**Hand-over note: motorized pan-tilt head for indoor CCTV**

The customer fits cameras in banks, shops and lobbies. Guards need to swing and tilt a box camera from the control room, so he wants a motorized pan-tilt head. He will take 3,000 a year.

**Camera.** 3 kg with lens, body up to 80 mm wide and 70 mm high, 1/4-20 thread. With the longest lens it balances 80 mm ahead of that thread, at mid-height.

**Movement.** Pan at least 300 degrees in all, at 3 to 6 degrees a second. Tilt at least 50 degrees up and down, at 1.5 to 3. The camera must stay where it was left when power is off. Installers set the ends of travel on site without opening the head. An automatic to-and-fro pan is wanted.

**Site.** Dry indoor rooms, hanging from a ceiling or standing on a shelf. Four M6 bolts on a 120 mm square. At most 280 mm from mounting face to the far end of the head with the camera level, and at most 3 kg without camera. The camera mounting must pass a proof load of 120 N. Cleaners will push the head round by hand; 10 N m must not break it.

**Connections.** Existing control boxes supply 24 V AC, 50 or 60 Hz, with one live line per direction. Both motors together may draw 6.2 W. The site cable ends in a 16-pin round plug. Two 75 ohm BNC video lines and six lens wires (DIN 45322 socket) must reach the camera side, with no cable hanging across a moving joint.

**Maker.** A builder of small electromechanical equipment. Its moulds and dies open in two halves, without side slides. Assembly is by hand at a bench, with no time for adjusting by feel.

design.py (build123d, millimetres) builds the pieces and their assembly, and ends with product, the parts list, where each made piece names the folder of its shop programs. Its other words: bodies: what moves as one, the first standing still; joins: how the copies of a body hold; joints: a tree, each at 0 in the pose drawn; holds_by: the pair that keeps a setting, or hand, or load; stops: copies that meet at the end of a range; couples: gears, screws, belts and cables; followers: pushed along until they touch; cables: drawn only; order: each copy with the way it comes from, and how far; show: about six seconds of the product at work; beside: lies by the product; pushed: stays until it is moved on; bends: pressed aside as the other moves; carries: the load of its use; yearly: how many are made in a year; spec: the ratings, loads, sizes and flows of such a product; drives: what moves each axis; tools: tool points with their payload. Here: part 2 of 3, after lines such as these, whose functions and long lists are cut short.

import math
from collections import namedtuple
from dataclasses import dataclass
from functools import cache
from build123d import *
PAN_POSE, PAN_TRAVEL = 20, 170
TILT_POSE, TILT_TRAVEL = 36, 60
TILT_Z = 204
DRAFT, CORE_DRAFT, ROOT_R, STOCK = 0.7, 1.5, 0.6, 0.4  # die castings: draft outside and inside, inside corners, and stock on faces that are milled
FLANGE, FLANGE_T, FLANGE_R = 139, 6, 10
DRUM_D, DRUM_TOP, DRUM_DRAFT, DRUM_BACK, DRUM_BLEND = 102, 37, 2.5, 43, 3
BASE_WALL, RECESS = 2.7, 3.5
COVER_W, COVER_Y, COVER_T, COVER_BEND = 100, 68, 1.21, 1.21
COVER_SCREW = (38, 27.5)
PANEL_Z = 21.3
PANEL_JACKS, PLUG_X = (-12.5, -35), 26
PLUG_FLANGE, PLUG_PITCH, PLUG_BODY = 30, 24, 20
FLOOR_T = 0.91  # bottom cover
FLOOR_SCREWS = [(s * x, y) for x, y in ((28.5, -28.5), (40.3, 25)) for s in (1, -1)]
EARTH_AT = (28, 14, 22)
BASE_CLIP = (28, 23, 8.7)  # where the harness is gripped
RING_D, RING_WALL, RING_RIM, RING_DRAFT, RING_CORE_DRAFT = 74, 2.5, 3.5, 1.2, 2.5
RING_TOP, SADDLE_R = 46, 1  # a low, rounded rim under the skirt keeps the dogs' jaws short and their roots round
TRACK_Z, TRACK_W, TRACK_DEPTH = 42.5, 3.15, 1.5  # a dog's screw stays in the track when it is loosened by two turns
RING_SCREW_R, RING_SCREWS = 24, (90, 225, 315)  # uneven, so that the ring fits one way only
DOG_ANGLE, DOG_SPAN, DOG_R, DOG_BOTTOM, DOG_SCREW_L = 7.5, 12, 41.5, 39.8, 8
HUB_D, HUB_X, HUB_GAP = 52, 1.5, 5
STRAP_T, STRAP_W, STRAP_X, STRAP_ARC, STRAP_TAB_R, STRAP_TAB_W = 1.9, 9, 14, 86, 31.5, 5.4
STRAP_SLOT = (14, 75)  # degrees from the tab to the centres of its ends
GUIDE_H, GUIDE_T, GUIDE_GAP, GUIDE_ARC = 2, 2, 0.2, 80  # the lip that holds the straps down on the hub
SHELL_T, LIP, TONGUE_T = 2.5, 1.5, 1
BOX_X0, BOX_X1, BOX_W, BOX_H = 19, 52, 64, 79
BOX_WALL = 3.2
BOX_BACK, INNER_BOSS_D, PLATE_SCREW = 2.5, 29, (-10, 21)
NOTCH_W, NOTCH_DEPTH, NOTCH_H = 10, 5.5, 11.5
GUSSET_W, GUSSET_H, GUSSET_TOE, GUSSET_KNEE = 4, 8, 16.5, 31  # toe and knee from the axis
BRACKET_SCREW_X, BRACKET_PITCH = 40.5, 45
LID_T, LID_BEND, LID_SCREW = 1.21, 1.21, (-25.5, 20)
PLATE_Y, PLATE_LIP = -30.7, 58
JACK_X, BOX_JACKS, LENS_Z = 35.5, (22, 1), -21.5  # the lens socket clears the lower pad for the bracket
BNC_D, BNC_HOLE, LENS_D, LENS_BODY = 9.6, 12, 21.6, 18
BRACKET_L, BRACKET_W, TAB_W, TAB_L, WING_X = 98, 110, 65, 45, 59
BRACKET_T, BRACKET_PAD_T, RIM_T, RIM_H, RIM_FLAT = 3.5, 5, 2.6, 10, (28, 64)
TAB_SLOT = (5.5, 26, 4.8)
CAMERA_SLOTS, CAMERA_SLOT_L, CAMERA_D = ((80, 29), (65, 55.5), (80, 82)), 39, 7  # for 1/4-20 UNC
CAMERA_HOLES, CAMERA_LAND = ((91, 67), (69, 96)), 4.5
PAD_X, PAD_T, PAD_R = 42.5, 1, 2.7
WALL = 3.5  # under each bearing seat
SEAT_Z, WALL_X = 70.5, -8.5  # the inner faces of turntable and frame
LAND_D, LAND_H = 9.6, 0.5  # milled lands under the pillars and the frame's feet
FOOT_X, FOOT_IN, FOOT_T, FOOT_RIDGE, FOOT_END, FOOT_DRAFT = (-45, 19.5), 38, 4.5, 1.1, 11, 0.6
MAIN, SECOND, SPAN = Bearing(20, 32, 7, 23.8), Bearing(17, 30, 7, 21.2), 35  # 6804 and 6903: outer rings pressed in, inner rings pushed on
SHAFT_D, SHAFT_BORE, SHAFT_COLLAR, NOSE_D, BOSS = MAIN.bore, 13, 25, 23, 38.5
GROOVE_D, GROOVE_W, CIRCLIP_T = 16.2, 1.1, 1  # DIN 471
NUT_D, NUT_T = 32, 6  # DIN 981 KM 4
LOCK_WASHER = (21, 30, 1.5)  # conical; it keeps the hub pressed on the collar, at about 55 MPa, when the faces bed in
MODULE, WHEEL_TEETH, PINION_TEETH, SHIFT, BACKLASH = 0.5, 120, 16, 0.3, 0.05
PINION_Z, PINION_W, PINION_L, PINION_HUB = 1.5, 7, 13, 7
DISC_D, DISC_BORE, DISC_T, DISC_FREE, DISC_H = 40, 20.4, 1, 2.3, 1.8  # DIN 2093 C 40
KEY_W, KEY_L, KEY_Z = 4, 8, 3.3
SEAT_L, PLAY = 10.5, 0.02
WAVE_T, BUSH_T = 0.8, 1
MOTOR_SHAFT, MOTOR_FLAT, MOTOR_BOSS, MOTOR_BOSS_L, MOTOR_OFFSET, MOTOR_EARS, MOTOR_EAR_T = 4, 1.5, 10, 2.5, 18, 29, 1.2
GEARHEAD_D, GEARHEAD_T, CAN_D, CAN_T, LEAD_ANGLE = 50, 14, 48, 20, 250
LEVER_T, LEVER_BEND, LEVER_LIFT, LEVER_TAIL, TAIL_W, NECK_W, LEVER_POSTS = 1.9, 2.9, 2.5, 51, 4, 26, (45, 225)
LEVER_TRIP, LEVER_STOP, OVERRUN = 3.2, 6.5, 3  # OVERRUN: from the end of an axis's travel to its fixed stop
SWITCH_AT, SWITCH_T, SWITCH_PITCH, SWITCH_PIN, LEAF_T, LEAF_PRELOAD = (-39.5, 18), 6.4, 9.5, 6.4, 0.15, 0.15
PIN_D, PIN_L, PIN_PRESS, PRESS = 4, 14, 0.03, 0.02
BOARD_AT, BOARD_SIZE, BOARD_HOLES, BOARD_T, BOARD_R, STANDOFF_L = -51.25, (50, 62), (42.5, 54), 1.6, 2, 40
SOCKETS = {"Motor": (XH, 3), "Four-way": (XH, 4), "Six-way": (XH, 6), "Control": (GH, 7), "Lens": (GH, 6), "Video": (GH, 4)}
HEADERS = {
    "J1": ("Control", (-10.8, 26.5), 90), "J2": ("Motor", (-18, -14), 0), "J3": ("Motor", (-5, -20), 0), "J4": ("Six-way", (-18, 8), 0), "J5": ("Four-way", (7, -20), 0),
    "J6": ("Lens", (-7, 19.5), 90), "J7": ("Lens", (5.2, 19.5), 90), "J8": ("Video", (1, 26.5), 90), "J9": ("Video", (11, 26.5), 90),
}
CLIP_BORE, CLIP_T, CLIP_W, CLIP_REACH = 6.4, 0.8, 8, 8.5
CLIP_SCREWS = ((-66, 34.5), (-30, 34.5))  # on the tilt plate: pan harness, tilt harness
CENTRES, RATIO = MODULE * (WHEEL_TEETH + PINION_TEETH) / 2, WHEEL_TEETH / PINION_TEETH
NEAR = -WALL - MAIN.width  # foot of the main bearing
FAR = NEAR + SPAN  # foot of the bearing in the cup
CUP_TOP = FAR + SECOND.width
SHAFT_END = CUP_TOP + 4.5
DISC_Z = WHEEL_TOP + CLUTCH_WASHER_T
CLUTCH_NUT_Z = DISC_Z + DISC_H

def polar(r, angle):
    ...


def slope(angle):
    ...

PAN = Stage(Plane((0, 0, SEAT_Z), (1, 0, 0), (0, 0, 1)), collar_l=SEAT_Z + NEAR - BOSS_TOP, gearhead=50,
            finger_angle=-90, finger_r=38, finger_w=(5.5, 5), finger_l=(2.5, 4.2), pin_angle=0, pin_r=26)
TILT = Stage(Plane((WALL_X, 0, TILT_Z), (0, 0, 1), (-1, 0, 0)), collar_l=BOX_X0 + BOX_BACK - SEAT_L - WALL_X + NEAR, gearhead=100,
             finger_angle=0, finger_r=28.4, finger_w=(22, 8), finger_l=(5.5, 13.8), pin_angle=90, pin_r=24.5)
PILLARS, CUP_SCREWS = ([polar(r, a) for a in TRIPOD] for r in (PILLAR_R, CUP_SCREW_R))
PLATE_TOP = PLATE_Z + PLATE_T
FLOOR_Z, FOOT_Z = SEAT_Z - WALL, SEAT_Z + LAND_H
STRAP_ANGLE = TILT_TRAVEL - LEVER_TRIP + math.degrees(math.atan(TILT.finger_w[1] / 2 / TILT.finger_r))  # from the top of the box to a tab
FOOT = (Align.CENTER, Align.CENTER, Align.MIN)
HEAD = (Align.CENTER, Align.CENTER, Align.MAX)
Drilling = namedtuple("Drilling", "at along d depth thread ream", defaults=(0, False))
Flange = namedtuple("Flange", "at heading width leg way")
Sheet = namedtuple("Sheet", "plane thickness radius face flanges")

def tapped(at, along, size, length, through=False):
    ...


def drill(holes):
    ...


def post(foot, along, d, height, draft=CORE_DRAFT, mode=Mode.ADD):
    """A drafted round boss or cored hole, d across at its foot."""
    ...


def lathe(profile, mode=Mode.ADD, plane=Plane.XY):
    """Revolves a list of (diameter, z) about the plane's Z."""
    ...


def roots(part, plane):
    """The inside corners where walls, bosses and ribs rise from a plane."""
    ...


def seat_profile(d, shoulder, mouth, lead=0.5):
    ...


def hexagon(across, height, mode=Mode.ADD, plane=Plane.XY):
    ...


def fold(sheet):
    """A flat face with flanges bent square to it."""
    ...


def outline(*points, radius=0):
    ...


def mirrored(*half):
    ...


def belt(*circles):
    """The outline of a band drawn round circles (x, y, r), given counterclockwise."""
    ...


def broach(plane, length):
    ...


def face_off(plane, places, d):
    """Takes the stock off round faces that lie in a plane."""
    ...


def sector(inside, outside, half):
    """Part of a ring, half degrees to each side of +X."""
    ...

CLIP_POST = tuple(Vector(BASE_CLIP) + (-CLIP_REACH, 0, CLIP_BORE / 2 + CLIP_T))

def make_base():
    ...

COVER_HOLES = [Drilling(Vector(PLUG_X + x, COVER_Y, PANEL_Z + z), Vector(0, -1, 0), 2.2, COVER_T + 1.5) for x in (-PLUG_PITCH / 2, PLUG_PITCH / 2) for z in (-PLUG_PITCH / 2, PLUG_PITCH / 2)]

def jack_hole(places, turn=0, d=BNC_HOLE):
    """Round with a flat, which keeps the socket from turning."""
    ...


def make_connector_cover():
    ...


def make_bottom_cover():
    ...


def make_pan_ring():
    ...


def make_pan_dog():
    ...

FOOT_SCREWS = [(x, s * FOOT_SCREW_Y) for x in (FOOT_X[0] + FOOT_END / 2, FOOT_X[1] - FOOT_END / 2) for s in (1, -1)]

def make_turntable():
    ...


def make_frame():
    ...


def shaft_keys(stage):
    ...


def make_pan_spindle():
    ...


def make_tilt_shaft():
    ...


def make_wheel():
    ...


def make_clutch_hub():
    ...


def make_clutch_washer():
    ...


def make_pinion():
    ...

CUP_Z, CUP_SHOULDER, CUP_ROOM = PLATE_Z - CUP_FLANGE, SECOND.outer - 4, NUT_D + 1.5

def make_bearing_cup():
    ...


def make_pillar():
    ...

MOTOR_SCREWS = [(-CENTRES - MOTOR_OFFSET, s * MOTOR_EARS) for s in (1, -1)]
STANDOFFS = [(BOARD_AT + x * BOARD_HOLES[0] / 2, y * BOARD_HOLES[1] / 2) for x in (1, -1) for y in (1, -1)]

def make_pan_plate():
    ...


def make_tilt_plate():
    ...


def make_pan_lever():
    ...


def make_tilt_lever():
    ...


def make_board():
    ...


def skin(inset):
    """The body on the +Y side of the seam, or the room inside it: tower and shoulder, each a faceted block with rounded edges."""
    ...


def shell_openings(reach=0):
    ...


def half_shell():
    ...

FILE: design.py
def seam(inset):
    return skin(inset).faces().filter_by(Plane.ZX).sort_by(Axis.Y)[0]


def seam_rebate():
    """The shells overlap along the seam."""
    with BuildPart() as rebate:
        extrude(seam(SHELL_T - TONGUE_T - 0.15), LIP, dir=(0, 1, 0))
    return rebate.part


def make_front_shell():
    with BuildPart() as tongue:
        extrude(seam(SHELL_T - TONGUE_T), LIP - 0.2, dir=(0, 1, 0))
        extrude(seam(SHELL_T), LIP, dir=(0, 1, 0), mode=Mode.SUBTRACT)
        add(shell_openings(), mode=Mode.SUBTRACT)
    with BuildPart() as shell:
        add(mirror(half_shell(), Plane.XZ, mode=Mode.PRIVATE))
        add(tongue.part)
    return shell.part


def make_rear_shell():
    with BuildPart() as shell:
        add(half_shell())
        add(seam_rebate(), mode=Mode.SUBTRACT)
    return shell.part


# ---------------------------------------------------------------- tilt box
BOX_IN = BOX_X0 + BOX_BACK
LID_X = BOX_X1 - LID_T
BOX_SEAT = Plane((BOX_IN, 0, 0), (0, 0, 1), (-1, 0, 0))
BOX_TOP = Plane((BOX_X0, 0, BOX_H / 2), x_dir=(1, 0, -slope(DRAFT)), z_dir=(slope(DRAFT), 0, 1))
BOX_UNDERSIDE = Plane((BOX_X0, 0, -BOX_H / 2), x_dir=(1, 0, slope(DRAFT)), z_dir=(slope(DRAFT), 0, -1))  # takes the bracket when the head stands on a shelf
BRACKET_SCREWS = [BOX_TOP.location * Pos(BRACKET_SCREW_X - BOX_X0, s * BRACKET_PITCH / 2) for s in (1, -1)]
HUB_DRAFT = 0.7
BOX_HOLES = [
    *[tapped(at.position, -BOX_TOP.z_dir, 4, 7.5, through=True) for at in BRACKET_SCREWS],
    *[tapped((BOX_UNDERSIDE.location * Pos(BRACKET_SCREW_X - BOX_X0, s * BRACKET_PITCH / 2)).position, -BOX_UNDERSIDE.z_dir, 4, 7.5, through=True) for s in (1, -1)],
    *[tapped((STRAP_X, s * HUB_D / 2, 0), (0, -s, 0), 3, 7.8, through=True) for s in (1, -1)],
    *[tapped((BOX_IN, PLATE_SCREW[0], s * PLATE_SCREW[1]), (-1, 0, 0), 3, 6.5) for s in (1, -1)],
]


def inner_half(x):
    return BOX_H / 2 - BOX_WALL + (x - BOX_IN) * slope(CORE_DRAFT)


def box_cored_hole():
    with BuildPart() as hole:
        post((BOX_IN, 0, 0), (-1, 0, 0), SHAFT_D - 0.6, SEAT_L + STOCK, 2)
    return hole.part


@cache
def box_casting():
    out, back, wall = (1, 0, 0), (-1, 0, 0), BOX_H / 2 - BOX_WALL
    with BuildPart() as box:
        with BuildSketch(Plane.YZ.offset(BOX_X0)):
            RectangleRounded(BOX_W, BOX_H, 1.2)
        extrude(amount=BOX_X1 - BOX_X0, taper=DRAFT)
        with BuildSketch(Plane.YZ.offset(BOX_IN)):
            Rectangle(BOX_W + 10, 2 * wall)
        extrude(amount=BOX_X1 - BOX_X0, taper=-CORE_DRAFT, mode=Mode.SUBTRACT)
        with BuildSketch(Plane.YZ.offset(BOX_IN)):  # pads for the bracket screws, above and below
            with Locations(*[(s * BRACKET_PITCH / 2, way * (wall - 0.8)) for s in (1, -1) for way in (1, -1)]):
                RectangleRounded(8.4, 7.2, 1.5)
        extrude(amount=BRACKET_SCREW_X + 5 - BOX_IN, taper=CORE_DRAFT)
        for s in (1, -1):  # cable notches, with a rib at each side that the lid rests on
            with BuildSketch(Plane.YZ.offset(BOX_IN)):
                with Locations(*[(y * (NOTCH_W / 2 + 1), s * (wall - 3.4)) for y in (1, -1)]):
                    Rectangle(3.2, 10.6)
            extrude(amount=LID_X - BOX_IN, taper=CORE_DRAFT)
            with BuildSketch(Plane.YZ.offset(BOX_IN)):
                with Locations((0, s * (wall - 0.5))):
                    Rectangle(NOTCH_W + 1, 4.6)
            extrude(amount=BOX_X1 - NOTCH_DEPTH - BOX_IN, taper=CORE_DRAFT)
            with BuildSketch(Plane.YZ.offset(BOX_X1 - NOTCH_DEPTH)):
                with Locations((0, s * BOX_H / 2)):
                    Rectangle(NOTCH_W, 2 * NOTCH_H + 2)
            extrude(amount=NOTCH_DEPTH, taper=-2, mode=Mode.SUBTRACT)
        for s in (1, -1):  # gussets lead the camera's load from the top or bottom wall across the hub's rim
            for height, start in ((0, GUSSET_TOE), (GUSSET_H, GUSSET_KNEE)):
                with BuildSketch(Plane.YZ.offset(BOX_IN + height)):
                    with Locations((0, s * (wall + start) / 2)):
                        Rectangle(GUSSET_W - 2 * height * slope(CORE_DRAFT), wall - start)
            loft(ruled=True)
        hub_l = BOX_X0 - HUB_X
        post((BOX_X0, 0, 0), back, HUB_D, hub_l, HUB_DRAFT)
        post((HUB_X, 0, 0), out, HUB_D - 5.4, hub_l, 2.5, Mode.SUBTRACT)
        post((BOX_X0, 0, 0), back, INNER_BOSS_D, SEAT_L + STOCK - BOX_BACK, 2)
        for s in (1, -1):  # bosses for the dog screws and for the connector plate
            post((BOX_X0, s * (HUB_D / 2 - 4.1), 0), back, 7.4, 9, 2)
            post((BOX_X0, PLATE_SCREW[0] * 0.94, s * PLATE_SCREW[1] * 0.94), back, 7.8, 8.5, 2)
        with BuildSketch(Plane((HUB_X + HUB_GAP, 0, 0), (0, 1, 0), back)):  # the stop pin runs in this gap
            reach = TILT_TRAVEL + OVERRUN + math.degrees(math.asin(PIN_D / 2 / TILT.pin_r))
            add(outline((0, 0), polar(40, -reach), (40, -40), (40, 40), polar(40, reach)))
        extrude(amount=HUB_GAP, taper=-3, mode=Mode.SUBTRACT)
        fillet(roots(box.part, Plane((BOX_X0, 0, 0), z_dir=back)), ROOT_R)
        floor = box.faces().filter_by(Plane.YZ).sort_by_distance((BOX_IN, 0, 0))[0]
        fillet([edge for edge in floor.edges() if abs(edge.center().Y) < BOX_W / 2 - 1], ROOT_R)
        lip = HUB_D / 2 + STRAP_T + GUIDE_GAP
        with BuildSketch(Plane((BOX_X0, 0, 0), (0, 0, 1), back)):  # the lip over the straps, and the lug that their tails meet at full travel
            add(sector(lip, lip + GUIDE_T, GUIDE_ARC))
            add(sector(HUB_D / 2 - 1, lip + 1, 180 - STRAP_ANGLE - STRAP_ARC), rotation=180)
        extrude(amount=GUIDE_H, taper=2)
        add(box_cored_hole(), mode=Mode.SUBTRACT)
    return box.part


def make_tilt_box():
    with BuildPart() as box:
        add(box_casting())
        face_off(BOX_SEAT.offset(SEAT_L), [(0, 0)], INNER_BOSS_D)
        lathe(seat_profile(SHAFT_D, -1, SEAT_L), Mode.SUBTRACT, BOX_SEAT)
        broach(BOX_SEAT, SEAT_L)
        drill(BOX_HOLES)
    return box.part


def lid_sheet():
    turn, half, front = LID_T + LID_BEND, inner_half(BOX_X1 - 2.5) - 0.2, 0.4 - BOX_W / 2
    root = BOX_W / 2 - 0.3 - turn
    with BuildSketch() as face:
        add(outline(*mirrored((half, front), (half, root))))
        with Locations((BOX_H / 2, 0), (-BOX_H / 2, 0)):
            RectangleRounded(2 * NOTCH_H, NOTCH_W, 0.8, mode=Mode.SUBTRACT)
        with Locations(*[(s * LID_SCREW[1], LID_SCREW[0]) for s in (1, -1)]):
            Circle(1.25, mode=Mode.SUBTRACT)
    back = outline(*mirrored((half, 0), (inner_half(BOX_IN) - 0.2, BOX_X1 - turn - BOX_IN - 0.2)))
    return Sheet(Plane((BOX_X1, 0, 0), (0, 0, 1), (-1, 0, 0)), LID_T, LID_BEND, face.sketch, [Flange((0, root), 90, 2 * half, back, 1)])


def make_box_lid():
    with BuildPart() as lid:
        fold(lid_sheet())
    return lid.part


CONNECTOR_PLATE_HOLES = [Drilling(Vector(LID_X, LID_SCREW[0], s * LID_SCREW[1]), Vector(-1, 0, 0), 1.7, LID_T + 1.5) for s in (1, -1)]


def connector_plate_sheet():
    turn, half, flange = LID_T + LID_BEND, inner_half(BOX_IN) - 0.5, 28
    near, far, root = BOX_IN + turn, LID_X - turn, PLATE_Y + turn
    wide = inner_half(far) - 0.2
    with BuildSketch() as face:
        side = [(near, half), (LID_X - 0.3, wide), (LID_X - 0.3, PLATE_LIP / 2 + LID_T), (far, PLATE_LIP / 2 + LID_T)]
        add(outline(*side, *[(x, -z) for x, z in reversed(side)]))
        add(jack_hole([(JACK_X, -z) for z in BOX_JACKS], 180), mode=Mode.SUBTRACT)
        add(jack_hole([(JACK_X, -LENS_Z)], 180, LENS_BODY), mode=Mode.SUBTRACT)
    ear = PLATE_SCREW[0] - root
    with BuildSketch() as foot:
        add(outline(*mirrored((half, 0), (half, 1), (flange + 3, 1), (flange, ear - 2), (PLATE_SCREW[1] + 4, ear + 4), (PLATE_SCREW[1] - 5, ear + 4), (10, ear - 7))))
        fillet([v for v in foot.vertices() if v.Y > 2], 1.5)
        with Locations(*[(s * PLATE_SCREW[1], ear) for s in (1, -1)]):
            Circle(1.7, mode=Mode.SUBTRACT)
    lip = outline(*mirrored((PLATE_LIP / 2, 0), (PLATE_LIP / 2, LID_SCREW[0] - root + 4)), radius=1.5)
    flanges = [Flange((far, 0), 0, PLATE_LIP, lip, 1), Flange((near, 0), 180, 2 * half, foot.sketch, 1)]
    return Sheet(Plane((0, PLATE_Y, 0), (1, 0, 0), (0, 1, 0)), LID_T, LID_BEND, face.sketch, flanges)


def make_connector_plate():
    with BuildPart() as plate:
        fold(connector_plate_sheet())
        drill(CONNECTOR_PLATE_HOLES)
    return plate.part


STRAP_R, STRAP_BEND, SLOT_W, STRAP_RELIEF = HUB_D / 2, 1.21, 3.4, 1.5


def strap_knee():
    """The centre of the bend between tab and strap, and its angle about Z."""
    turn = STRAP_T + STRAP_BEND
    angle = math.degrees(math.asin(turn / (STRAP_R + turn)))
    return Vector(polar(STRAP_R + turn, angle)), angle


def make_tilt_dog():
    """A slotted strap rolled round Z. Its tab has the working face on y = 0, and is narrow enough to pass the lip on the box."""
    centre, start = strap_knee()
    with BuildPart() as dog:
        with BuildSketch():
            with BuildLine():
                for r, y in ((STRAP_R, 0), (STRAP_R + STRAP_T, STRAP_T)):
                    Line((STRAP_TAB_R, y), (centre.X, y))
                    TangentArc((centre.X, y), polar(r, start), tangent=(-1, 0))
                    CenterArc((0, 0), r, start, STRAP_ARC - start)
                Line((STRAP_TAB_R, 0), (STRAP_TAB_R, STRAP_T))
                Line(polar(STRAP_R, STRAP_ARC), polar(STRAP_R + STRAP_T, STRAP_ARC))
            make_face()
        extrude(amount=STRAP_W / 2, both=True)
        with BuildSketch(Plane.XY.offset(STRAP_TAB_W / 2), Plane.XY.offset(-STRAP_TAB_W / 2 - STRAP_W)):
            add(outline((0, 0), polar(40, -10), polar(40, start + STRAP_RELIEF)))
        extrude(amount=STRAP_W, mode=Mode.SUBTRACT)
        first, last = STRAP_SLOT
        with BuildSketch(Plane((0, 0, 0), (*polar(1, first), 0), (*polar(1, first - 90), 0))):
            with Locations((STRAP_R, 0)):
                Rectangle(6, SLOT_W)
        revolve(axis=Axis.Z, revolution_arc=last - first, mode=Mode.SUBTRACT)
        for angle in (first, last):
            with Locations(Plane((*polar(STRAP_R, angle), 0), z_dir=(*polar(1, angle), 0))):
                Cylinder(SLOT_W / 2, 6, mode=Mode.SUBTRACT)
    return dog.part


# ---------------------------------------------------------------- camera bracket
BRACKET_CORNERS = ((0, 0), (BRACKET_L, 0), (BRACKET_L, BRACKET_W), (WING_X, BRACKET_W), (TAB_L, TAB_W), (0, TAB_W))
PAD_KINK = TAB_W - (TAB_L - PAD_X) * (BRACKET_W - TAB_W) / (WING_X - TAB_L) - 1
PAD_CORNERS = ((PAD_X, 0.3), (BRACKET_L - 0.3, 0.3), (BRACKET_L - 0.3, BRACKET_W - 0.3), (WING_X + 0.2, BRACKET_W - 0.3), (PAD_X, PAD_KINK))
TAB_SLOTS = [((TAB_SLOT[0] + TAB_SLOT[1]) / 2, TAB_W / 2 + s * BRACKET_PITCH / 2) for s in (1, -1)]


def camera_openings(grow=0):
    with BuildSketch() as openings:
        with Locations(*CAMERA_SLOTS):
            SlotOverall(CAMERA_SLOT_L + 2 * grow, CAMERA_D + 2 * grow, rotation=90)
        with Locations(*CAMERA_HOLES):
            Circle(CAMERA_D / 2 + grow)
    return openings.sketch


def bracket_outline():
    with BuildSketch() as plan:
        add(outline(*BRACKET_CORNERS))
        fillet([v for v in plan.vertices() if v.X > 1], 3)
        fillet([v for v in plan.vertices() if v.X < 1], 1)
    return plan.sketch


def is_corner(sketch, vertex):
    a, b = [edge.tangent_at(Vector(vertex)) for edge in sketch.edges() if edge.distance_to(vertex) < 1e-4]
    return a.cross(b).length > 0.1


def bracket_pockets():
    """The thin fields on the rim side, which leave a land round every slot and hole."""
    with BuildSketch() as pockets:
        add(outline((-5, 16), (33, 16), (33, 4.4), (71.5, 4.4), (71.5, 48), (-5, 48)))
        add(outline((51, 67), (68, 67), (68, 95), (59.7, 95)))
        add(camera_openings(CAMERA_LAND), mode=Mode.SUBTRACT)
        add(outline((87, 13.5), (94, 13.5), (94, 59), (87, 59)))
        add(outline((87, 74), (94, 74), (94, 97), (87, 97)))
        fillet(pockets.vertices().filter_by(lambda v: is_corner(pockets.sketch, v)), 0.8)
    return pockets.sketch


def make_camera_bracket():
    """z = 0 is the flat face, which carries the pad and lies on the tilt box. The rims and the lands for the screw heads are on the other side."""
    down = (0, 0, -1)
    with BuildPart() as bracket:
        extrude(bracket_outline(), RIM_H, dir=down, taper=1.5)
        with BuildSketch(Plane.XZ):
            add(outline((-1, 1), (-1, -BRACKET_PAD_T), (3, -BRACKET_PAD_T), (RIM_FLAT[0], -RIM_H), (RIM_FLAT[1], -RIM_H), (BRACKET_L - 3, -BRACKET_PAD_T), (BRACKET_L + 1, -BRACKET_PAD_T), (BRACKET_L + 1, 1)))
        extrude(amount=BRACKET_W + 1, both=True, mode=Mode.INTERSECT)
        edge = RIM_T + 0.2
        inside = outline((-5, edge), (BRACKET_L - edge, edge), (BRACKET_L - edge, BRACKET_W - edge), (WING_X + 2, BRACKET_W - edge), (TAB_L + 2, TAB_W - edge), (-5, TAB_W - edge), radius=1.5)
        hollow = extrude(Plane.XY.offset(-BRACKET_PAD_T) * inside, RIM_H, dir=down, taper=-3, mode=Mode.PRIVATE)
        add(hollow.solid().fillet(0.8, hollow.edges().group_by(Axis.Z)[-1]), mode=Mode.SUBTRACT)
        for pocket in bracket_pockets().faces():
            extrude(Plane.XY.offset(-BRACKET_T) * pocket, BRACKET_PAD_T - BRACKET_T, dir=down, taper=-8, mode=Mode.SUBTRACT)
        with BuildSketch() as slots:
            add(camera_openings())
            with Locations(*TAB_SLOTS):
                SlotOverall(TAB_SLOT[1] - TAB_SLOT[0], TAB_SLOT[2])
        extrude(slots.sketch, BRACKET_PAD_T + 0.1, dir=down, taper=-3, mode=Mode.SUBTRACT)
    return bracket.part


def pad_outline():
    with BuildSketch() as pad:
        add(outline(*PAD_CORNERS, radius=PAD_R))
        add(camera_openings(), mode=Mode.SUBTRACT)
    return pad.sketch


def make_camera_pad():
    with BuildPart() as pad:
        extrude(pad_outline(), PAD_T)
    return pad.part


# ---------------------------------------------------------------- bought parts
PAN_HEADS = {2: (4, 1.6), 3: (5.6, 2.4), 4: (8, 3.1)}  # ISO 7045
TAPPING_HEADS = {2.2: (4.2, 1.8), 2.9: (5.5, 2.4)}  # ISO 7049


def make_screw(d, length):
    head, height = {**PAN_HEADS, **TAPPING_HEADS}[d]
    tip, point = (0.1 * d, 0.8 * d) if d in TAPPING_HEADS else (0.38 * d, 0.12 * d)
    with BuildPart() as screw:
        with BuildSketch(Plane.XZ):
            with BuildLine():
                Polyline((0.29 * head, height), (0, height), (0, -length), (tip, -length), (d / 2, point - length), (d / 2, 0), (head / 2, 0), (head / 2, 0.45 * height))
                RadiusArc((head / 2, 0.45 * height), (0.29 * head, height), -0.8 * height)
            make_face()
        revolve(axis=Axis.Z)
        with BuildSketch(Plane.XY.offset(height)):
            Rectangle(0.54 * head, 0.12 * head)
            Rectangle(0.12 * head, 0.54 * head)
        extrude(amount=-0.6 * height, mode=Mode.SUBTRACT)
    return screw.part


def make_set_screw():
    with BuildPart() as screw:
        lathe([(0, 0), (3, 0), (3, -2.64), (2.3, -3), (0, -3)])
        hexagon(1.5, -1.5, Mode.SUBTRACT)
    return screw.part


def make_washer(bore, outside, thickness):
    with BuildPart() as washer:
        lathe([(bore, 0), (outside, 0), (outside, thickness), (bore, thickness)])
    return washer.part


def make_pin():
    with BuildPart() as pin:
        Cylinder(PIN_D / 2, PIN_L, align=FOOT)
        chamfer(pin.edges().filter_by(GeomType.CIRCLE), 0.3)
    return pin.part


def make_key():
    with BuildPart() as key:
        with BuildSketch(Plane.YZ):
            SlotOverall(KEY_L, KEY_W, rotation=90)
        extrude(amount=KEY_W / 2, both=True)
    return key.part


def ball_track(bearing, play=0):
    """The ring of balls between the shields."""
    d, edge = (bearing.inner_ring + bearing.outer) / 2 + 2 * play, bearing.width / 4 - play
    return [(bearing.inner_ring, edge), (d, edge), (d, bearing.width - edge), (bearing.inner_ring, bearing.width - edge)]


def make_inner_ring(bearing):
    bore, _, width, ring_d = bearing
    with BuildPart() as ring:
        lathe([(bore, 0.3), (bore + 0.6, 0), (ring_d, 0), *ball_track(bearing), (ring_d, width), (bore + 0.6, width), (bore, width - 0.3)])
    return ring.part


def make_outer_ring(bearing):
    bore, outer, width = bearing.inner_ring + 0.4, bearing.outer, bearing.width
    with BuildPart() as ring:
        lathe([(bore, 0), (outer - 0.6, 0), (outer, 0.3), (outer, width - 0.3), (outer - 0.6, width), (bore, width)])
        lathe(ball_track(bearing, PLAY), Mode.SUBTRACT)
    return ring.part


def make_circlip():
    r = GROOVE_D / 2
    with BuildPart() as clip:
        with BuildSketch():
            with Locations((0.5, 0)):
                Circle(r + 2.1)
            with PolarLocations(r + 1.5, 2, 169, 44):
                Circle(1.7)
                Circle(0.8, mode=Mode.SUBTRACT)
            Circle(r, mode=Mode.SUBTRACT)
            Rectangle(2 * r, 1, align=(Align.MAX, Align.CENTER), mode=Mode.SUBTRACT)
        extrude(amount=CIRCLIP_T)
    return clip.part


def make_disc_spring():
    """As fitted: its rim bears on z = 0, and the nut on its inner edge."""
    with BuildPart() as spring:
        lathe([(DISC_BORE, DISC_H - DISC_T), (DISC_D - 1, 0), (DISC_D, 0), (DISC_D, DISC_T), (DISC_BORE + 1, DISC_H), (DISC_BORE, DISC_H)])
    return spring.part


def make_nut(bore, across, thickness):
    corner = across * 1.16
    with BuildPart() as nut:
        hexagon(across, thickness)
        lathe([(bore, 0), (across - 0.2, 0), (corner, 0.2 * thickness), (corner, 0.8 * thickness), (across - 0.2, thickness), (bore, thickness)], Mode.INTERSECT)
    return nut.part


def make_locknut():
    """DIN 981, with four slots for a socket."""
    with BuildPart() as nut:
        lathe([(SHAFT_D, 0), (NUT_D - 4, 0), (NUT_D, 1.2), (NUT_D, NUT_T - 0.3), (NUT_D - 0.6, NUT_T), (SHAFT_D, NUT_T)])
        with PolarLocations(NUT_D / 2, 4, 45):
            Box(4, 4, NUT_T, align=FOOT, mode=Mode.SUBTRACT)
    return nut.part


def make_bush(wall=0.7):
    bore = SHAFT_BORE - 2 * wall
    with BuildPart() as bush:
        lathe([(bore, -5), (SHAFT_BORE, -5), (SHAFT_BORE, 0), (SHAFT_BORE + 3, 0), (SHAFT_BORE + 3, BUSH_T), (bore + 1.4, BUSH_T), (bore, BUSH_T - 0.7)])
    return bush.part


LEAD_AT = Vector(*polar(CAN_D / 2 + 2, LEAD_ANGLE), GEARHEAD_T + CAN_T / 2) - (MOTOR_OFFSET, 0, 0)


def make_gearmotor():
    """z = 0 is the mounting face, and the output lies on Z."""
    with BuildPart() as motor:
        extrude(belt((0, 0, 11), (-MOTOR_OFFSET, 0, GEARHEAD_D / 2)), GEARHEAD_T, dir=(0, 0, 1))
        with BuildSketch():
            with Locations((-MOTOR_OFFSET, 0)):
                SlotCenterToCenter(2 * MOTOR_EARS, 8, rotation=90)
                with GridLocations(0, 2 * MOTOR_EARS, 1, 2):
                    Circle(1.7, mode=Mode.SUBTRACT)
        extrude(amount=MOTOR_EAR_T)
        with Locations((-MOTOR_OFFSET, 0, GEARHEAD_T)):
            Cylinder(CAN_D / 2, CAN_T, align=FOOT)
        fillet(motor.edges().group_by(Axis.Z)[-1], 2)
        with Locations(Plane(LEAD_AT, z_dir=(*polar(1, LEAD_ANGLE), 0))):
            Cylinder(3, 4, align=HEAD)
        pilot = MOTOR_BOSS - 2 * PLAY
        lathe([(0, 0), (pilot, 0), (pilot, 0.5 - MOTOR_BOSS_L), (pilot - 1, -MOTOR_BOSS_L), (0, -MOTOR_BOSS_L)])
        with Locations((0, 0, 8)):
            Cylinder(MOTOR_SHAFT / 2 + 0.03, 12, align=HEAD, mode=Mode.SUBTRACT)
    return motor.part


def make_motor_shaft():
    tip = PINION_Z - PLATE_TOP
    with BuildPart() as shaft:
        lathe([(0, 8), (MOTOR_SHAFT, 8), (MOTOR_SHAFT, tip + 0.3), (MOTOR_SHAFT - 0.6, tip), (0, tip)])
        with Locations((MOTOR_FLAT, 0, -MOTOR_BOSS_L - 0.5)):
            Box(2, MOTOR_SHAFT, 20, align=(Align.MIN, Align.CENTER, Align.MAX), mode=Mode.SUBTRACT)
    return shaft.part


def make_switch():
    """Subminiature microswitch with long overtravel, 19.8 x 10.2 x 6.4, with its plunger toward +Y and three tags toward -Y."""
    with BuildPart() as switch:
        with BuildSketch():
            with Locations((0, 2.2)):
                RectangleRounded(19.8, 10.2, 0.5)
            with GridLocations(SWITCH_PITCH, 0, 2, 1):
                Circle(1.15, mode=Mode.SUBTRACT)
        extrude(amount=SWITCH_T / 2, both=True)
        with Locations((2, 7.3, 0)):
            Box(2, 0.7, 2.8, align=(Align.CENTER, Align.MIN, Align.CENTER))  # the plunger, pushed home
        add(make_switch_leaf(), mode=Mode.SUBTRACT)
        with Locations(*[(x, -2.9, 0) for x in (-8, 0, 8)]):
            Box(0.5, SWITCH_PIN - 2.9, 3.2, align=(Align.CENTER, Align.MAX, Align.CENTER))
    return switch.part


def make_switch_leaf():
    tip = SWITCH_AT[1] - TAIL_W / 2 + LEAF_PRELOAD
    with BuildPart() as leaf:
        extrude(outline((8.5, 4.5), (8.5, 8.2), (-9, tip), (-9, tip - LEAF_T), (8.5 - LEAF_T, 8.2 - 0.8 * LEAF_T), (8.5 - LEAF_T, 4.5)), 1.8, both=True)
    return leaf.part


def make_standoff():
    with BuildPart() as standoff:
        hexagon(5.5, STANDOFF_L)
        Cylinder(1.5, 5, align=HEAD)
        with Locations((0, 0, STANDOFF_L)):
            Cylinder(1.5, 7, align=HEAD, mode=Mode.SUBTRACT)
    return standoff.part


def make_cable_clip():
    """The screw hole lies on Z, the loop on +X, and the cables run along Y."""
    outside = CLIP_BORE / 2 + CLIP_T
    with BuildPart() as clip:
        with BuildSketch(Plane.XZ):
            with Locations((CLIP_REACH, outside)):
                Circle(outside)
            with Locations((-3.5, 0)):
                Rectangle(CLIP_REACH + 3.5, 2 * CLIP_T, align=(Align.MIN, Align.MIN))
            with Locations((CLIP_REACH, outside)):
                Circle(CLIP_BORE / 2, mode=Mode.SUBTRACT)
        extrude(amount=CLIP_W / 2, both=True)
        Cylinder(1.65, 4 * CLIP_T, mode=Mode.SUBTRACT)
    return clip.part


def make_earth_lug():
    with BuildPart() as lug:
        with BuildSketch():
            Circle(3.3)
            Rectangle(3, 10, align=(Align.CENTER, Align.MIN))
            Circle(1.6, mode=Mode.SUBTRACT)
        extrude(amount=0.5)
    return lug.part


def plug_outline(series, pins, play=0):
    """The two ribs on -X key the plug."""
    length = (pins - 1) * series.pitch
    with BuildSketch() as shape:
        Rectangle(series.plug_w + play, length + series.plug_ends + play)
        with Locations(*[(-series.plug_w / 2 - 0.15, s * length / 2) for s in (1, -1)]):
            Rectangle(0.8 + 8 * play, 0.8 + play)
    return shape.sketch


def make_header(series, pins):
    with BuildPart() as header:
        Box(series.width, (pins - 1) * series.pitch + series.ends, series.height, align=FOOT)
        extrude(Plane.XY.offset(series.floor) * plug_outline(series, pins, 0.1), series.height, dir=(0, 0, 1), mode=Mode.SUBTRACT)
    return header.part


def make_plug(series, pins):
    with BuildPart() as plug:
        extrude(Plane.XY.offset(series.floor) * plug_outline(series, pins), series.mated - series.floor, dir=(0, 0, 1))
        with Locations((0, 0, series.mated)):
            with GridLocations(0, series.pitch, 1, pins):
                Box(0.6 * series.plug_w, 0.7 * series.pitch, 1, align=HEAD, mode=Mode.SUBTRACT)
    return plug.part


# The sockets stand on the outer face of their panel, z = 0.
BNC_L, BNC_BUSH, BNC_THREAD, BNC_FLAT, BNC_BACK, BNC_TAG = 14, 2, 9.5, 4.1, -8, -12
BNC_WASHER_T, BNC_LUG_T, BNC_LUG_L, BNC_NUT_T = 1.2, 0.4, 10, 2.4
BNC_LUG_Z = -COVER_T - BNC_WASHER_T - BNC_LUG_T


def barb(d):
    return [(d, -3), (d + 0.8, -3), (d + 0.8, -1), (d, -1)]


def make_bnc_jack():
    with BuildPart() as jack:
        lathe([(4.8, BNC_BACK), (BNC_THREAD, BNC_BACK), (BNC_THREAD, BNC_BUSH), (11, BNC_BUSH), (11, BNC_BUSH + 1.2), (BNC_D, BNC_BUSH + 1.8), (BNC_D, BNC_L), (8.6, BNC_L), (8.3, BNC_L - 0.4), (8.3, BNC_L - 8), (4.8, BNC_L - 8), *barb(4.8)[::-1]])
        with Locations(*[Plane((s * 4.4, 0, BNC_L - 4.2), z_dir=(s, 0, 0)) for s in (1, -1)]):
            Cylinder(1, 1.1, align=FOOT)
        with Locations((0, -BNC_FLAT, -1)):
            Box(BNC_THREAD, 1, -BNC_BACK, align=(Align.CENTER, Align.MAX, Align.MAX), mode=Mode.SUBTRACT)
    return jack.part


def make_bnc_dielectric():
    with BuildPart() as dielectric:
        lathe([(4.8, BNC_BACK), *barb(4.8), (4.8, BNC_L - 2.8), (2, BNC_L - 2.8), *barb(2)[::-1], (2, BNC_BACK)])
    return dielectric.part


def make_bnc_contact():
    with BuildPart() as contact:
        lathe([(0, BNC_TAG), (2, BNC_TAG), *barb(2), (2, BNC_L - 3), (1.2, BNC_L - 3), (1.2, BNC_L - 8), (0, BNC_L - 8)])
    return contact.part


def make_bnc_bush():
    with BuildPart() as bush:
        lathe([(BNC_THREAD, -1), (BNC_HOLE, -1), (BNC_HOLE, 0), (14.4, 0), (14.4, BNC_BUSH - 0.4), (13.6, BNC_BUSH), (BNC_THREAD, BNC_BUSH)])
        with Locations((0, -BNC_HOLE / 2 - 0.4, 0)):
            Box(BNC_HOLE, 2, 2, align=HEAD, mode=Mode.SUBTRACT)
    return bush.part


def make_bnc_lug():
    """The terminal for the cable's screen. It keys on the flat of the jack's thread, and is clamped under the nut."""
    with BuildPart() as lug:
        with BuildSketch():
            Circle(6.8)
            with Locations((0, -BNC_LUG_L + 2)):
                SlotCenterToCenter(4, 3.4, rotation=90)
            Circle(BNC_THREAD / 2 + 0.05, mode=Mode.SUBTRACT)
            with Locations((0, -BNC_FLAT - 0.05)):
                Rectangle(6, 1, align=(Align.CENTER, Align.MAX))
            with Locations((0, -BNC_LUG_L)):
                Circle(0.5, mode=Mode.SUBTRACT)
        extrude(amount=BNC_LUG_T)
    return lug.part


LENS_BACK, LENS_LATCH_W, LENS_LATCH_T, LENS_BARB = -14, 4, 0.7, 0.6


def make_lens_socket():
    """DIN 45322. It snaps into the panel by two latches, and a flat keeps its key upright."""
    r, behind = LENS_BODY / 2, -LID_T - 0.03
    with BuildPart() as socket:
        lathe([(0, -11), (LENS_BODY, -11), (LENS_BODY, 0), (LENS_D, 0), (LENS_D, 1.2), (LENS_D - 1.2, 1.8), (17.4, 1.8), (16.6, 1), (16.6, 0.3), (13.8, -0.7), (13.8, -9), (0, -9)])
        with Locations((0, -r - 0.4, 0)):
            Box(LENS_BODY, 2, 11, align=HEAD, mode=Mode.SUBTRACT)
        with PolarLocations(r, 2):
            Box(2 * (LENS_LATCH_T + LENS_BARB + 0.1), LENS_LATCH_W + 1, 9.5, align=HEAD, mode=Mode.SUBTRACT)
        with BuildSketch(Plane.XZ):
            for s in (1, -1):
                add(outline(*[(s * x, z) for x, z in ((r - LENS_LATCH_T, -10), (r - 0.25, -10), (r - 0.1, -4.5), (r + LENS_BARB, behind - 0.5), (r + LENS_BARB, behind), (r - LENS_LATCH_T, behind))]))
        extrude(amount=LENS_LATCH_W / 2, both=True)
        with Locations(*[(x, y, -11) for x, y in LENS_CONTACTS]):
            Cylinder(0.6, -11 - LENS_BACK, align=HEAD)
    return socket.part


LENS_CONTACTS = [(0, 0), *[polar(3.5, a) for a in (30, -30, -90, -150, 150)]]


def make_lens_insert():
    with BuildPart() as insert:
        lathe([(0, -9), (11.8, -9), (11.8, 0), (11.2, 0.3), (0, 0.3)])
        lathe([(11, -9), (13.8, -9), (13.8, -8), (11, -8)])
        with BuildSketch(Plane.XY.offset(0.3)):
            with Locations(*LENS_CONTACTS):
                Circle(0.85)
            with Locations(*[Pos(x, y) * Rot(0, 0, math.degrees(math.atan2(y, x))) for x, y in LENS_CONTACTS[1:]]):
                Rectangle(0.7, 2.8)
            with Locations((0, 5.6)):
                Circle(1.3)
        extrude(amount=-7, mode=Mode.SUBTRACT)
    return insert.part


PLUG_BACK = -11
PLUG_PINS = [(3.2 * (k - (count - 1) / 2), 2.9 * row) for row, count in ((2, 2), (1, 3), (0, 4), (-1, 3), (-2, 4)) for k in range(count)]


def make_control_socket():
    with BuildPart() as socket:
        with BuildSketch():
            RectangleRounded(PLUG_FLANGE, PLUG_FLANGE, 3)
            with GridLocations(PLUG_PITCH, PLUG_PITCH, 2, 2):
                Circle(1.6, mode=Mode.SUBTRACT)
        extrude(amount=2)
        lathe([(0, -7), (PLUG_BODY, -7), (PLUG_BODY, 2), (23, 2), (23, 4), (24, 4.5), (24, 12), (23, 12.5), (0, 12.5)])
        lathe([(0, -8), (17, -8), (17, 2), (20, 2), (20, 13), (0, 13)], Mode.SUBTRACT)
        for angle, width in ((90, 3.2), (-5, 1.6), (185, 1.6), (235, 1.6), (305, 1.6)):  # keyways
            with Locations(Pos(*polar(10, angle), 4.5) * Rot(0, 0, angle)):
                Box(1.6, width, 9, align=FOOT, mode=Mode.SUBTRACT)
    return socket.part


def make_control_insert():
    with BuildPart() as insert:
        lathe([(0, -7), (17, -7), (17, 2), (18.2, 2), (18.2, 3.5), (0, 3.5)])
        with Locations(*[(x, y, 3.5) for x, y in PLUG_PINS]):
            Cylinder(0.5, 4, align=HEAD, mode=Mode.SUBTRACT)
        with Locations(*[(x, y, -7) for x, y in PLUG_PINS]):
            Cylinder(0.8, -7 - PLUG_BACK, align=HEAD)
    return insert.part


def make_control_pin():
    with BuildPart() as pin:
        lathe([(0, -0.5), (1, -0.5), (1, 9), (0.5, 9.5), (0, 9.5)])
    return pin.part


# ---------------------------------------------------------------- places
BASE = Rot(0, 0, -PAN_POSE)
ARM = Pos(0, 0, TILT_Z) * Rot(-TILT_POSE, 0, 0)
FLIP = Rot(180, 0, 0)
STAGE_AT = {stage: stage.plane.location for stage in (PAN, TILT)}
SHAFT_TURN = {PAN: -PAN_POSE, TILT: TILT_POSE}
SHAFT_AT = {stage: STAGE_AT[stage] * Rot(0, 0, turn) for stage, turn in SHAFT_TURN.items()}
MOTOR_AT = {stage: STAGE_AT[stage] * Pos(-CENTRES, 0, PLATE_TOP) for stage in (PAN, TILT)}
OUTPUT_AT = {stage: MOTOR_AT[stage] * Rot(0, 0, 180 / PINION_TEETH - RATIO * turn) for stage, turn in SHAFT_TURN.items()}
PINION_AT = {stage: at * Pos(0, 0, PINION_Z - PLATE_TOP) for stage, at in OUTPUT_AT.items()}
SWITCHES = [STAGE_AT[stage] * Rot(turn, 0, 0) * Pos(SWITCH_AT[0], -SWITCH_AT[1], math.cos(math.radians(turn)) * (-WALL - SWITCH_T / 2)) for stage in (PAN, TILT) for turn in (0, 180)]

DOGS = [BASE * Rot(0, 0, 90 + s * DOG_ANGLE) * Pos(0, 0, RING_TOP) for s in (1, -1)]
STRAPS = [ARM * Rot(-s * STRAP_ANGLE, 0, 0) * Plane((STRAP_X, 0, 0), (0, 0, 1), (-s, 0, 0)).location for s in (1, -1)]
STRAP_SCREWS = [ARM * Plane((STRAP_X, s * (STRAP_R + STRAP_T), 0), z_dir=(0, s, 0)).location for s in (1, -1)]
BOARD = STAGE_AT[TILT] * Pos(BOARD_AT, 0, PLATE_TOP + STANDOFF_L)
HEADER_AT = {name: BOARD * Pos(*at, BOARD_T) * Rot(0, 0, turn) for name, (_, at, turn) in HEADERS.items()}
CLIPS = [BASE * Pos(*CLIP_POST) * FLIP, *[STAGE_AT[TILT] * Pos(*at, PLATE_TOP) * Rot(0, 0, 90) for at in CLIP_SCREWS]]
EARTH = BASE * Pos(*EARTH_AT) * Rot(0, 180, 0)
on_panel = lambda x: BASE * Plane((x, COVER_Y, PANEL_Z), (-1, 0, 0), (0, 1, 0)).location
on_box = lambda z: ARM * Plane((JACK_X, PLATE_Y, z), (1, 0, 0), (0, -1, 0)).location
JACKS = [*map(on_panel, PANEL_JACKS), *map(on_box, BOX_JACKS)]
CONTROL, LENS = on_panel(PLUG_X), on_box(LENS_Z)
BRACKET_HEADING, BRACKET_SHIFT = 127, -52
BRACKET_LEAN = math.degrees(math.asin(FLANGE_T / (BRACKET_W - RIM_T)))
BRACKET = Rot(0, 0, BRACKET_HEADING) * Pos(BRACKET_SHIFT, DRUM_D / 2 + DRUM_BLEND - 0.8 + BRACKET_W) * Rot(-BRACKET_LEAN, 0, 0) * Pos(0, -BRACKET_W, RIM_H)


def facing(at, out):
    return Plane(at, z_dir=out).location


def on_stage(stage, points, z, flip=False):
    return [STAGE_AT[stage] * Pos(x, y, z) * (FLIP if flip else Location()) for x, y in points]


def both(places):
    return [*places(PAN), *places(TILT)]


def lever_posts(stage):
    return [polar(stage.post_r, a) for a in LEVER_POSTS]


def keys(stage):
    return [SHAFT_AT[stage] * Pos(SHAFT_D / 2, 0, z) for z in shaft_keys(stage)]


def on_shafts(z):
    return [SHAFT_AT[stage] * Pos(0, 0, z) for stage in (PAN, TILT)]


def bushes(stage):
    return [SHAFT_AT[stage] * Pos(0, 0, stage.start) * FLIP, SHAFT_AT[stage] * Pos(0, 0, SHAFT_END)]


# ---------------------------------------------------------------- harness
def run(corners, radius, offset=(0, 0, 0)):
    """Points and directions along straights and round bends; offset is this cable's place in a bundle."""
    corners, offset = [Vector(c) for c in corners], Vector(offset)
    way = (corners[1] - corners[0]).normalized()
    points = [(corners[0] + offset, way)]
    for corner, after in zip(corners[1:], corners[2:]):
        out = (after - corner).normalized()
        if way.get_angle(out) < 0.1:
            points.append((corner + offset, way))
            continue
        angle, axis = way.get_angle(out), Axis((0, 0, 0), way.cross(out))
        spoke = way.cross(axis.direction) * radius
        centre = corner - way * radius * slope(angle / 2) - spoke
        points += [(centre + (spoke + offset).rotate(axis, a), way.rotate(axis, a)) for a in ((0, angle / 2, angle) if angle > 20 else (angle / 2,))]
        way, offset = out, offset.rotate(axis, angle)
    return points + [(corners[-1] + offset, way)]


def spot(place, *point):
    return (place * Pos(*point)).position


def aim(place, *direction):
    return spot(place, *direction) - place.position


def cable(d, finish, **stretches):
    through = []
    for body, points in stretches.items():
        for at, way in points:
            if not through or (at - Vector(through[-1][1])).length > 0.3:
                through.append([body, [round(v, 2) for v in at], [round(v, 3) for v in way]])
    return {"d": d, "finish": finish, "through": through}


def into(name, pin=0, rise=11):
    series, _ = SOCKETS[HEADERS[name][0]]
    return [spot(HEADER_AT[name], 0, pin * series.pitch, series.mated + height) for height in (rise, 0)]


CORES_D, COAX_D, LEAD_D, PAIR_D = 2.7, 2, 2.5, 2
BEHIND_CLIPS = -42  # x at which the bundles fan out toward the board


def in_clip(clip, along=0):
    return spot(clip, CLIP_REACH, along, CLIP_BORE / 2 + CLIP_T)


def past_clip(clip, way):
    """Through a clip on the tilt plate, up or down, and round toward the board."""
    turn = in_clip(clip) + (0, 0, way * 14)
    return [turn, Vector(BEHIND_CLIPS, turn.Y, turn.Z)]


def to_board(last, d, name, pin):
    rear, plug = into(name, pin, 3 * d + 0.5)
    return run([last, last - (8, 0, 0), (-70, last.Y + 1, plug.Z), (rear.X, last.Y + 1, plug.Z), rear, plug], 3 * d)


def pan_line(d, finish, tag, depth, straights, place, name, pin=0):
    """From the base's panel to the board. Between its clips it lies free for 480, in a loop under the spindle and another above it."""
    x, y, z = BASE_CLIP
    low_loop = [spot(BASE, u, v, z) for u, v in ((x, y + CLIP_W / 2), (x, -14), (12, -30), (-12, -30), (-x, -14), (-x, 23), (0, 23), (0, 0))]
    rise = in_clip(CLIPS[1])
    high_loop = [(0, 0, 119), (0, 24, 119), (23, 24, 116), (23, -30, 114), (-18, -30, 116), (-18, 16, 118), (rise.X, rise.Y, 120)]
    bundle = run([*low_loop, *high_loop, *past_clip(CLIPS[1], 1)], 10.7, aim(BASE, place[0], 0, place[1]))
    end, start, way = spot(tag, 0, 0, depth), bundle[0][0], aim(BASE, 0, 1, 0)
    fan = run([end, end - way * straights[0], start + way * straights[1], start], 3 * d)
    return cable(d, finish, base=fan + [p for p in bundle if p[0].Z < SEAT_Z], body=[p for p in bundle if p[0].Z > SEAT_Z] + to_board(bundle[-1][0], d, name, pin))


def tilt_line(d, finish, tag, depth, place, bends, name, pin=0):
    """From the box's panel to the board; between the grommet and its clip it lies free for 170, with a loop behind the shaft."""
    mouth, back, fall = WALL_X - TILT.start + BUSH_T, WALL_X - SHAFT_END - BUSH_T, in_clip(CLIPS[2])
    loop = [(back - 12, y, TILT_Z + z) for y, z in ((0, 0), (0, 22), (24, 22), (28, -4))]
    corners = [(mouth, 0, TILT_Z), *loop, (fall.X, fall.Y, TILT_Z - 15), *past_clip(CLIPS[2], -1)]
    bundle = run(corners, 10, aim(ARM, 0, *place))
    in_box = run([spot(tag, 0, 0, depth), spot(tag, 0, 0, depth - 3 * d - 0.1), *[spot(ARM, *at) for at in bends], bundle[0][0] + (13, 0, 0), bundle[0][0]], 3 * d)
    return cable(d, finish, arm=in_box, body=bundle[1:] + to_board(bundle[-1][0], d, name, pin))


def screen_tail(jack):
    lug = (0, -BNC_LUG_L)
    return run([spot(jack, *lug, BNC_LUG_Z), spot(jack, *lug, BNC_TAG - 1), spot(jack, 0, -COAX_D / 2, BNC_TAG - 1)], 3)


def harness():
    leads = []
    for stage, name, corners in ((PAN, "J2", [(-88, -30, 116)]), (TILT, "J3", [(-88, -39, 145)])):
        out = aim(MOTOR_AT[stage], *polar(1, LEAD_ANGLE), 0)
        start = spot(MOTOR_AT[stage], *LEAD_AT)
        leads.append(cable(LEAD_D, "grey plastic", body=run([start, start + out * 12, *corners, *into(name)], 3 * LEAD_D)))
    switch_ways = (
        [(-66, -31, 64), (-89, -12, 92), (-89, 4, 116), *into("J4", -1.5)],
        [(-66, 31, 64), (-89, 20, 92), (-89, 12, 116), *into("J4", 1.5)],
        [(-1.8, -31.4, 128), (-24, -37, 124), (-62, -45, 130), (-86, -41, 158), *into("J5", -1)],
        [(-1.8, 31.4, 146), (-1.8, -20, 146), (-1.8, -27, 126), (-24, -34, 121.5), (-58, -48, 124), (-58, -44, 172), (-84, -36, 172), *into("J5", 1)],
    )
    for switch, corners in zip(SWITCHES, switch_ways):
        leads.append(cable(PAIR_D, "blue plastic", body=run([spot(switch, 0, -SWITCH_PIN, 0), spot(switch, 0, -SWITCH_PIN - 7, 0), *corners], 3 * PAIR_D)))
    earth = [spot(CONTROL, *PLUG_PINS[3], PLUG_BACK), spot(CONTROL, *PLUG_PINS[3], PLUG_BACK - 9), spot(EARTH, 0, 19, 0.25), spot(EARTH, 0, 10, 0.25)]
    return [
        pan_line(CORES_D, "grey plastic", CONTROL * Pos(*PLUG_PINS[15]), PLUG_BACK, (4, 14), (-1.6, -0.7), "J1"),
        pan_line(CORES_D, "grey plastic", CONTROL * Pos(*PLUG_PINS[12]), PLUG_BACK, (4, 14), (1.1, -1.4), "J6"),
        pan_line(COAX_D, "black plastic", JACKS[0], BNC_TAG, (8, 10), (1.4, 1), "J8", -1),
        pan_line(COAX_D, "black plastic", JACKS[1], BNC_TAG, (8, 7), (-0.7, 1.5), "J8", 1),
        tilt_line(CORES_D, "grey plastic", LENS, LENS_BACK, (-1.2, -0.3), [], "J7"),
        tilt_line(COAX_D, "black plastic", JACKS[3], BNC_TAG, (0.6, 1.3), [], "J9", 1),
        tilt_line(COAX_D, "black plastic", JACKS[2], BNC_TAG, (1.2, -0.8), [(40, -11, 11)], "J9", -1),
        *[cable(1, "silver", **{body: screen_tail(jack)}) for jack, body in zip(JACKS, ("base", "base", "arm", "arm"))],
        *leads,
        cable(1.5, "green plastic", base=run(earth, 5)),
    ]


if __name__ == "__main__":
    m2x10, m3x5, m3x6, m3x8, m4x8, m4x12 = (make_screw(*size) for size in ((2, 10), (3, 5), (3, 6), (3, 8), (4, 8), (4, 12)))
    st22, st29, set_screw, key = make_screw(2.2, 4.5), make_screw(2.9, 6.5), make_set_screw(), make_key()
    washer_m3, washer_m4, wide_washer, spring_washer = make_washer(3.2, 7, 0.5), make_washer(4.3, 9, 0.8), make_washer(3.2, 9, 0.8), make_washer(4.1, 7.6, 0.9)
    pan_dog, tilt_dog, pillar, pin = make_pan_dog(), make_tilt_dog(), make_pillar(), make_pin()
    wheel, pinion, cup, clutch_hub, clutch_washer = make_wheel(), make_pinion(), make_bearing_cup(), make_clutch_hub(), make_clutch_washer()
    inner, outer = ({bearing: make(bearing) for bearing in (MAIN, SECOND)} for make in (make_inner_ring, make_outer_ring))
    disc_spring, locknut, lock_washer, circlip, bush = make_disc_spring(), make_locknut(), make_washer(*LOCK_WASHER), make_circlip(), make_bush()
    wave_washer = make_washer(SECOND.bore + 0.2, SECOND.inner_ring - 0.2, WAVE_T)
    motor, motor_shaft, switch, leaf, standoff, clip = make_gearmotor(), make_motor_shaft(), make_switch(), make_switch_leaf(), make_standoff(), make_cable_clip()
    jack, dielectric, contact, jack_bush, control_pin = make_bnc_jack(), make_bnc_dielectric(), make_bnc_contact(), make_bnc_bush(), make_control_pin()
    jack_washer, jack_lug, jack_nut = make_washer(BNC_THREAD + 0.1, 14.4, BNC_WASHER_T), make_bnc_lug(), make_nut(BNC_THREAD, 12.7, BNC_NUT_T)
    header, plug = ({kind: make(*size) for kind, size in SOCKETS.items()} for make in (make_header, make_plug))
    on_board = lambda pieces, kind: [HEADER_AT[name] * pieces[kind] for name in HEADERS if HEADERS[name][0] == kind]
    assembly = Compound(children=[
        BASE * make_base(),  # Base-1
        BASE * make_connector_cover(),  # Connector cover-1
        BASE * Pos(0, 0, RECESS - FLOOR_T) * make_bottom_cover(),  # Bottom cover-1
        BASE * Pos(0, 0, DRUM_TOP) * make_pan_ring(),  # Pan ring-1
        *[at * pan_dog for at in DOGS],  # Pan dog
        SHAFT_AT[PAN] * make_pan_spindle(),  # Pan spindle-1
        SHAFT_AT[PAN] * wheel,  # Pan wheel-1
        Location() * make_turntable(),  # Turntable-1
        Location() * make_frame(),  # Frame-1
        STAGE_AT[PAN] * make_pan_plate(),  # Pan plate-1
        STAGE_AT[PAN] * cup,  # Pan bearing cup-1
        PINION_AT[PAN] * pinion,  # Pan pinion-1
        STAGE_AT[PAN] * make_pan_lever(),  # Pan trip lever-1
        SHAFT_AT[TILT] * make_tilt_shaft(),  # Tilt shaft-1
        SHAFT_AT[TILT] * wheel,  # Tilt wheel-1
        STAGE_AT[TILT] * make_tilt_plate(),  # Tilt plate-1
        STAGE_AT[TILT] * cup,  # Tilt bearing cup-1
        PINION_AT[TILT] * pinion,  # Tilt pinion-1
        STAGE_AT[TILT] * make_tilt_lever(),  # Tilt trip lever-1
        *[at * clutch_hub for at in on_shafts(0)],  # Clutch hub
        *[at * clutch_washer for at in on_shafts(0)],  # Clutch washer
        *[at * pillar for at in both(lambda s: on_stage(s, PILLARS, LAND_H))],  # Pillar
        BOARD * make_board(),  # Board-1
        Location() * make_front_shell(),  # Front shell-1
        Location() * make_rear_shell(),  # Rear shell-1
        ARM * make_tilt_box(),  # Tilt box-1
        ARM * make_box_lid(),  # Box lid-1
        ARM * make_connector_plate(),  # Connector plate-1
        *[at * tilt_dog for at in STRAPS],  # Tilt dog
        BRACKET * make_camera_bracket(),  # Camera bracket-1
        BRACKET * make_camera_pad(),  # Camera pad-1
        MOTOR_AT[PAN] * motor,  # Pan gearmotor-1
        OUTPUT_AT[PAN] * motor_shaft,  # Pan motor shaft-1
        MOTOR_AT[TILT] * motor,  # Tilt gearmotor-1
        OUTPUT_AT[TILT] * motor_shaft,  # Tilt motor shaft-1
        STAGE_AT[PAN] * Pos(0, 0, NEAR) * inner[MAIN],  # Pan bearing inner ring-1
        STAGE_AT[PAN] * Pos(0, 0, NEAR) * outer[MAIN],  # Pan bearing outer ring-1
        STAGE_AT[TILT] * Pos(0, 0, NEAR) * inner[MAIN],  # Tilt bearing inner ring-1
        STAGE_AT[TILT] * Pos(0, 0, NEAR) * outer[MAIN],  # Tilt bearing outer ring-1
        *[at * inner[SECOND] for at in on_shafts(FAR)],  # Cup bearing inner ring
        *[at * outer[SECOND] for at in on_shafts(FAR)],  # Cup bearing outer ring
        *[at * key for at in both(keys)],  # Key
        *[at * disc_spring for at in on_shafts(DISC_Z)],  # Clutch spring
        *[at * locknut for at in on_shafts(CLUTCH_NUT_Z)],  # Clutch nut
        SHAFT_AT[PAN] * Pos(0, 0, CUP_TOP + WAVE_T) * circlip,  # Pan circlip-1
        SHAFT_AT[TILT] * Pos(0, 0, CUP_TOP + WAVE_T) * circlip,  # Tilt circlip-1
        SHAFT_AT[PAN] * Pos(0, 0, CUP_TOP) * wave_washer,  # Pan wave washer-1
        SHAFT_AT[TILT] * Pos(0, 0, CUP_TOP) * wave_washer,  # Tilt wave washer-1
        *[SHAFT_AT[stage] * Pos(0, 0, stage.nut) * lock_washer for stage in (PAN, TILT)],  # Lock washer
        SHAFT_AT[PAN] * Pos(0, 0, PAN.nut) * FLIP * locknut,  # Spindle nut-1
        SHAFT_AT[TILT] * Pos(0, 0, TILT.nut) * FLIP * locknut,  # Shaft nut-1
        *[at * bush for at in bushes(PAN)],  # Spindle bush
        bushes(TILT)[0] * make_bush(wall=3.7),  # Cable grommet-1
        bushes(TILT)[1] * bush,  # Shaft bush-1
        *[at * pin for at in both(lambda s: on_stage(s, [polar(s.pin_r, s.pin_angle)], -PIN_L))],  # Stop pin
        *[at * switch for at in SWITCHES],  # Limit switch
        *[at * leaf for at in SWITCHES],  # Switch leaf
        *[at * standoff for at in on_stage(TILT, STANDOFFS, PLATE_TOP)],  # Standoff
        *on_board(header, "Motor"),  # Motor header
        *on_board(header, "Four-way"),  # Four-way header
        *on_board(header, "Six-way"),  # Six-way header
        *on_board(header, "Control"),  # Control header
        *on_board(header, "Lens"),  # Lens header
        *on_board(header, "Video"),  # Video header
        *on_board(plug, "Motor"),  # Motor plug
        *on_board(plug, "Four-way"),  # Four-way plug
        *on_board(plug, "Six-way"),  # Six-way plug
        *on_board(plug, "Control"),  # Control plug
        *on_board(plug, "Lens"),  # Lens plug
        *on_board(plug, "Video"),  # Video plug
        *[at * clip for at in CLIPS],  # Cable clip
        EARTH * make_earth_lug(),  # Earth lug-1
        *[at * jack for at in JACKS],  # BNC jack
        *[at * dielectric for at in JACKS],  # BNC dielectric
        *[at * contact for at in JACKS],  # BNC contact
        *[at * jack_bush for at in JACKS],  # BNC bush
        *[at * Pos(0, 0, BNC_LUG_Z + BNC_LUG_T) * jack_washer for at in JACKS],  # BNC washer
        *[at * Pos(0, 0, BNC_LUG_Z) * jack_lug for at in JACKS],  # BNC lug
        *[at * Pos(0, 0, BNC_LUG_Z - BNC_NUT_T) * jack_nut for at in JACKS],  # BNC nut
        LENS * make_lens_socket(),  # Lens socket-1
        LENS * make_lens_insert(),  # Lens socket insert-1
        CONTROL * make_control_socket(),  # Control connector-1
        CONTROL * make_control_insert(),  # Control connector insert-1
        *[CONTROL * Pos(x, y) * control_pin for x, y in PLUG_PINS],  # Control connector pin
        *[BASE * facing(hole.at + (0, 2, 0), (0, 1, 0)) * st29 for hole in COVER_HOLES],  # Connector screw
        *[BASE * facing((s * COVER_W / 2, *COVER_SCREW), (s, 0, 0)) * m3x6 for s in (1, -1)],  # Cover screw
        *[BASE * Pos(x, y, RECESS - FLOOR_T) * FLIP * m3x6 for x, y in FLOOR_SCREWS],  # Bottom screw
        *[BASE * Pos(*polar(RING_SCREW_R, a), DRUM_TOP + RING_WALL) * m3x8 for a in RING_SCREWS],  # Ring screw
        *[at * facing((RING_D / 2 - TRACK_DEPTH + DOG_SCREW_L, 0, TRACK_Z - RING_TOP), (1, 0, 0)) * m3x8 for at in DOGS],  # Pan dog screw
        EARTH * Pos(0, 0, 0.5) * m3x6,  # Earth screw-1
        *[at * Pos(0, 0, 2 * CLIP_T) * m3x6 for at in CLIPS],  # Clip screw
        *[at * m4x8 for at in both(lambda s: on_stage(s, PILLARS, -WALL, True))],  # Frame screw
        *[at * m4x8 for at in both(lambda s: on_stage(s, PILLARS, PLATE_TOP))],  # Plate screw
        *[Pos(x, y, FOOT_Z + FOOT_T) * m4x12 for x, y in FOOT_SCREWS],  # Foot screw
        *[at * m3x6 for at in both(lambda s: on_stage(s, CUP_SCREWS, CUP_Z, True))],  # Cup screw
        *[at * m3x5 for at in both(lambda s: on_stage(s, MOTOR_SCREWS, PLATE_TOP + MOTOR_EAR_T))],  # Motor screw
